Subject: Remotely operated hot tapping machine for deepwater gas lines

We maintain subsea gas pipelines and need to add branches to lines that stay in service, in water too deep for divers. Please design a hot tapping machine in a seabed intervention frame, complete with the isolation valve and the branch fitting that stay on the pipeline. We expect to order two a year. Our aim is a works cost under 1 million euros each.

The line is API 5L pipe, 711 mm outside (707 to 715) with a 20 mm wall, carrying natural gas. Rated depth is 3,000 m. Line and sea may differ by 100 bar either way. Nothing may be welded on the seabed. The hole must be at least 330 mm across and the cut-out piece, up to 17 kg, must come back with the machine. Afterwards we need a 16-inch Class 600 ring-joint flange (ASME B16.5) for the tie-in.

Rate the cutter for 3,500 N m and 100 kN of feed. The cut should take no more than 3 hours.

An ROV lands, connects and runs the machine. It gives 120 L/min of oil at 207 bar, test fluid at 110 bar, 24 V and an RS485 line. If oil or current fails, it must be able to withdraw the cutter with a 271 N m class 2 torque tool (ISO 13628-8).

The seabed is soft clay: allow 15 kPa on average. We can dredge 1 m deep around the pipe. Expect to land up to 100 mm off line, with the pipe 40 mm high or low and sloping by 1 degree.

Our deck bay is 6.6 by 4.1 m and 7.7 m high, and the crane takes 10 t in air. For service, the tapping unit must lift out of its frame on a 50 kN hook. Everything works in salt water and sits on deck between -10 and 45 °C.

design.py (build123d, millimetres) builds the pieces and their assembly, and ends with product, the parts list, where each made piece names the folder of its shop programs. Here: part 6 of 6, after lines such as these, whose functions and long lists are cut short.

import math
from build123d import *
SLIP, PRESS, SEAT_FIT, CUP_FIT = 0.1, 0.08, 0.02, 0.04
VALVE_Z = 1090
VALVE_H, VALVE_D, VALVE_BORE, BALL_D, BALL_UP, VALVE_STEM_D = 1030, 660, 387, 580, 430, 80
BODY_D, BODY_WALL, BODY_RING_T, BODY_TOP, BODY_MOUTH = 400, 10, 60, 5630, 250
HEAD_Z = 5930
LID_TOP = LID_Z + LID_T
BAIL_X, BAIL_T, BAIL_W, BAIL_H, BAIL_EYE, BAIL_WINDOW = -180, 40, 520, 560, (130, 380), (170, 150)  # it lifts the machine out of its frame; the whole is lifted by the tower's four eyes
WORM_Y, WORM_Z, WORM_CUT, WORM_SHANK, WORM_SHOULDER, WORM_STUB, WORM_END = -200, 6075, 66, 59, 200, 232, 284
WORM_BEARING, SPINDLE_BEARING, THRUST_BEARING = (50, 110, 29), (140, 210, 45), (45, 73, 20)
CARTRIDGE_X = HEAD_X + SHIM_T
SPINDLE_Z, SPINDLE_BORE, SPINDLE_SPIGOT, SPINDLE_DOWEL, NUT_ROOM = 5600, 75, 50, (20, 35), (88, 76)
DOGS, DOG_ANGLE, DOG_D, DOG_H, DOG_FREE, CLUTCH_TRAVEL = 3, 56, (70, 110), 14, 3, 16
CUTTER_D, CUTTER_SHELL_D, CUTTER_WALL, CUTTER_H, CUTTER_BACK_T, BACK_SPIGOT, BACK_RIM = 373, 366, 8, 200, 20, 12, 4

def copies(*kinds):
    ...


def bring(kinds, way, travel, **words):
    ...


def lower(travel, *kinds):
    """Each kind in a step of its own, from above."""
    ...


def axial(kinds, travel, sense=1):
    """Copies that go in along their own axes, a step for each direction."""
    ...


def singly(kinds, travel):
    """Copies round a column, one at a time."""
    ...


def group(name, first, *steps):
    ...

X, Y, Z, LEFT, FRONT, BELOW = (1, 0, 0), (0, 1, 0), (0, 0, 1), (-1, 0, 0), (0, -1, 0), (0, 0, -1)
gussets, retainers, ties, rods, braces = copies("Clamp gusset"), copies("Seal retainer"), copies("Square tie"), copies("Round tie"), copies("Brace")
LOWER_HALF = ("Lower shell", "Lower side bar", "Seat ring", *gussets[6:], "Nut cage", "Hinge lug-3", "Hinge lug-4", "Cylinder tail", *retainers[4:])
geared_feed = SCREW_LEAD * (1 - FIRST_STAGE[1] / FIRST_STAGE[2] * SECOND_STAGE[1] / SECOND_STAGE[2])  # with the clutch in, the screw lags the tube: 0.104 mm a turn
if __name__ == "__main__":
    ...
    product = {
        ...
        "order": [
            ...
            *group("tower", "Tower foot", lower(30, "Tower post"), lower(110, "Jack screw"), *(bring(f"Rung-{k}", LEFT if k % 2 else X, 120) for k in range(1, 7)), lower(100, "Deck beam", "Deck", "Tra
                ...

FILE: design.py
                   bring("@lower body", BELOW, 750), singly("Lower body screw", 200), bring("@adapter", BELOW, 700), singly("Adapter screw", 80), bring("@cutter", BELOW, 700), bring("@pilot", BELOW, 550), axial("Retainer bolt", 300),
                   singly(("Bleed valve", "Test valve", "Relief valve", "Barrier valve", "Vent valve", "Pressure transmitter-4", "Proximity switch", "Bar camera", "Drain plug", "Access plug", "Port plug-3"), 45), bring("Oil cooler", BELOW, 30), axial("Cooler screw", 25),
                   bring("Pump unit", FRONT, 500), axial("Pump screw", 45), lower(30, "Oil filter"), axial("Filter screw", 35), lower(30, "@valve pack"), axial("Manifold screw", 140), lower(30, "@pod"), axial("Pod screw", 35),
                   lower(320, "@guard"), axial("Guard screw", 20), bring("@panel", X, 170), axial("Panel screw", 35)),

            *group("lower half", "Lower shell", bring("Lower side bar", BELOW, 30), bring(("Seat ring", *gussets[6:]), BELOW, 30), bring(("Hinge lug-3", "Hinge lug-4", "Cylinder tail"), Y, 80),
                   bring("Clamp nut", BELOW, 30), bring("Nut cage", BELOW, 60), lower(400, retainers[4:], "Clamp seal-2")),
            *group("stack", "Upper shell", lower(30, "Upper side bar", "Branch nozzle"), lower(120, ("Grip ring", *gussets[:6], "Fender", "Cylinder horn", "Stab bracket"), "Bolt sleeve"), bring(("Hinge lug-1", "Hinge lug-2"), Y, 30),
                   bring(copies("Pipe guide")[:2], LEFT, 30), bring(copies("Pipe guide")[2:], X, 30),
                   lower(30, ("Valve body", "Valve ball")), bring(retainers[:4], BELOW, 400), bring("Clamp seal-1", BELOW, 400), bring("Pipeline", BELOW, 400), bring("@lower half", BELOW, 400), axial(copies("Clamp pin")[:2], 100, -1),
                   bring(("Clamp cylinder", "Clamp cylinder rod"), Y, 100), axial(copies("Clamp pin")[2:], 100, -1), axial("Pin clip", 15), axial("Clamp bolt", 390), axial("Grip screw", 120), lower(70, ("Flange stud", "Guide stud"), "Ring gasket"),
                   axial(copies("Anode")[4:], 30), axial(copies("Anode screw")[8:], 25), axial(("Stab receptacle-2", "ROV socket-2"), 160), axial(copies("Stab screw")[4:], 35), axial("Socket nut-2", 45), axial(("Stab plug", "Sensor plug"), 180)),
            # Valve and clamp are flanged on and tested on deck, and the whole is lowered over the pipe with the clamp open and its bolts parked; the pipe guides lead it on. The ROV sets the jack screws to the pipe,
            # shuts the clamp, runs in its bolts and grip screws, all from above, and after the tap draws both plugs and undoes the flange. Here the stack comes up into the frame with the pipe in it
            *lower(1000, "@tower"), *lower(20, "Foot washer"), *singly("Tower screw", 190), *bring("@stack", BELOW, 2500), *singly("Flange nut", 240),
        ],
        "digs": copies(*LOWER_HALF, "Clamp nut", "Clamp seal-2", "Clamp bolt"),  # the lower half hangs and swings in the dredged pit
        "show": [
            {"move": {"feed": 1640}, "seconds": 1.6},
            {"move": {"clutch": CLUTCH_TRAVEL}, "seconds": 0.4},
            {"move": {"spindle": 1080, "feed": 1640 + 3 * geared_feed}, "seconds": 2, "steady": True},
            {"move": {"clutch": 0}, "seconds": 0.4},
            {"move": {"feed": 0}, "seconds": 1.2},
            {"move": {"valve": 90}, "seconds": 0.8},
        ],

        "tolerances": {
            "Neck": {"general": "ISO 2768-mK", "datums": [[0, BODY_D / 2 - 40, 0], [0, (BODY_MOUTH - SLIP) / 2, -3]],
                     "features": [{"at": [0, (SPINDLE_BEARING[1] - CUP_FIT) / 2, z], "size": "JS6", "position": 0.03, "ra": 0.8} for z in (0, HEAD_Z - BODY_TOP)]},
            "Spindle": {"general": "ISO 2768-mK", "features": [{"at": [0, (SPINDLE_BEARING[0] + SEAT_FIT) / 2, BODY_TOP - SPINDLE_Z], "size": "js6", "ra": 0.8}]},
            "Bearing cartridge": {"general": "ISO 2768-mK", "features": [{"at": [0, (WORM_BEARING[1] - CUP_FIT) / 2, WORM_SHOULDER - CARTRIDGE_X + 15], "size": "JS6", "position": 0.03, "ra": 0.8}]},
            "together": [["Boring bar", "Crosshead"], ["Head end wall", "Head lid"], ["Head motor wall", "Head lid"],
                         ["Drive tube", "Spindle"], ["Drive tube", "Long key"], ["Cluster gear", "Cluster pinion"], ["Pilot shank", "Pilot drill"]],
        },
        # Line and sea may differ by 100 bar either way, so the full depth needs 200 bar or more in the line.
        "spec": {"grams": 8000000, "depth_m": 3000, "volts": 24, "use": "subsea, salt water", "celsius": [-10, 45],
                 "flows": [{"of": "natural gas", "bar": 100, "in": [150, 0, VALVE_Z + 40], "out": [150, 0, VALVE_Z + VALVE_H - 40], "open": {"valve": 0}, "shut": {"valve": 90}, "bore": CUTTER_D}],
                 "loads": [{"joint": "spindle", "newton_metres": 3500}, {"joint": "feed", "newtons": 100000}, {"in": "Adapter pipe-1", "bar": 100},
                           {"on": "Lifting bail-1", "newtons": 50000, "way": Z, "at": [BAIL_X + BAIL_T / 2, 0, LID_TOP + BAIL_EYE[1] + BAIL_EYE[0] / 2]}]},
    }
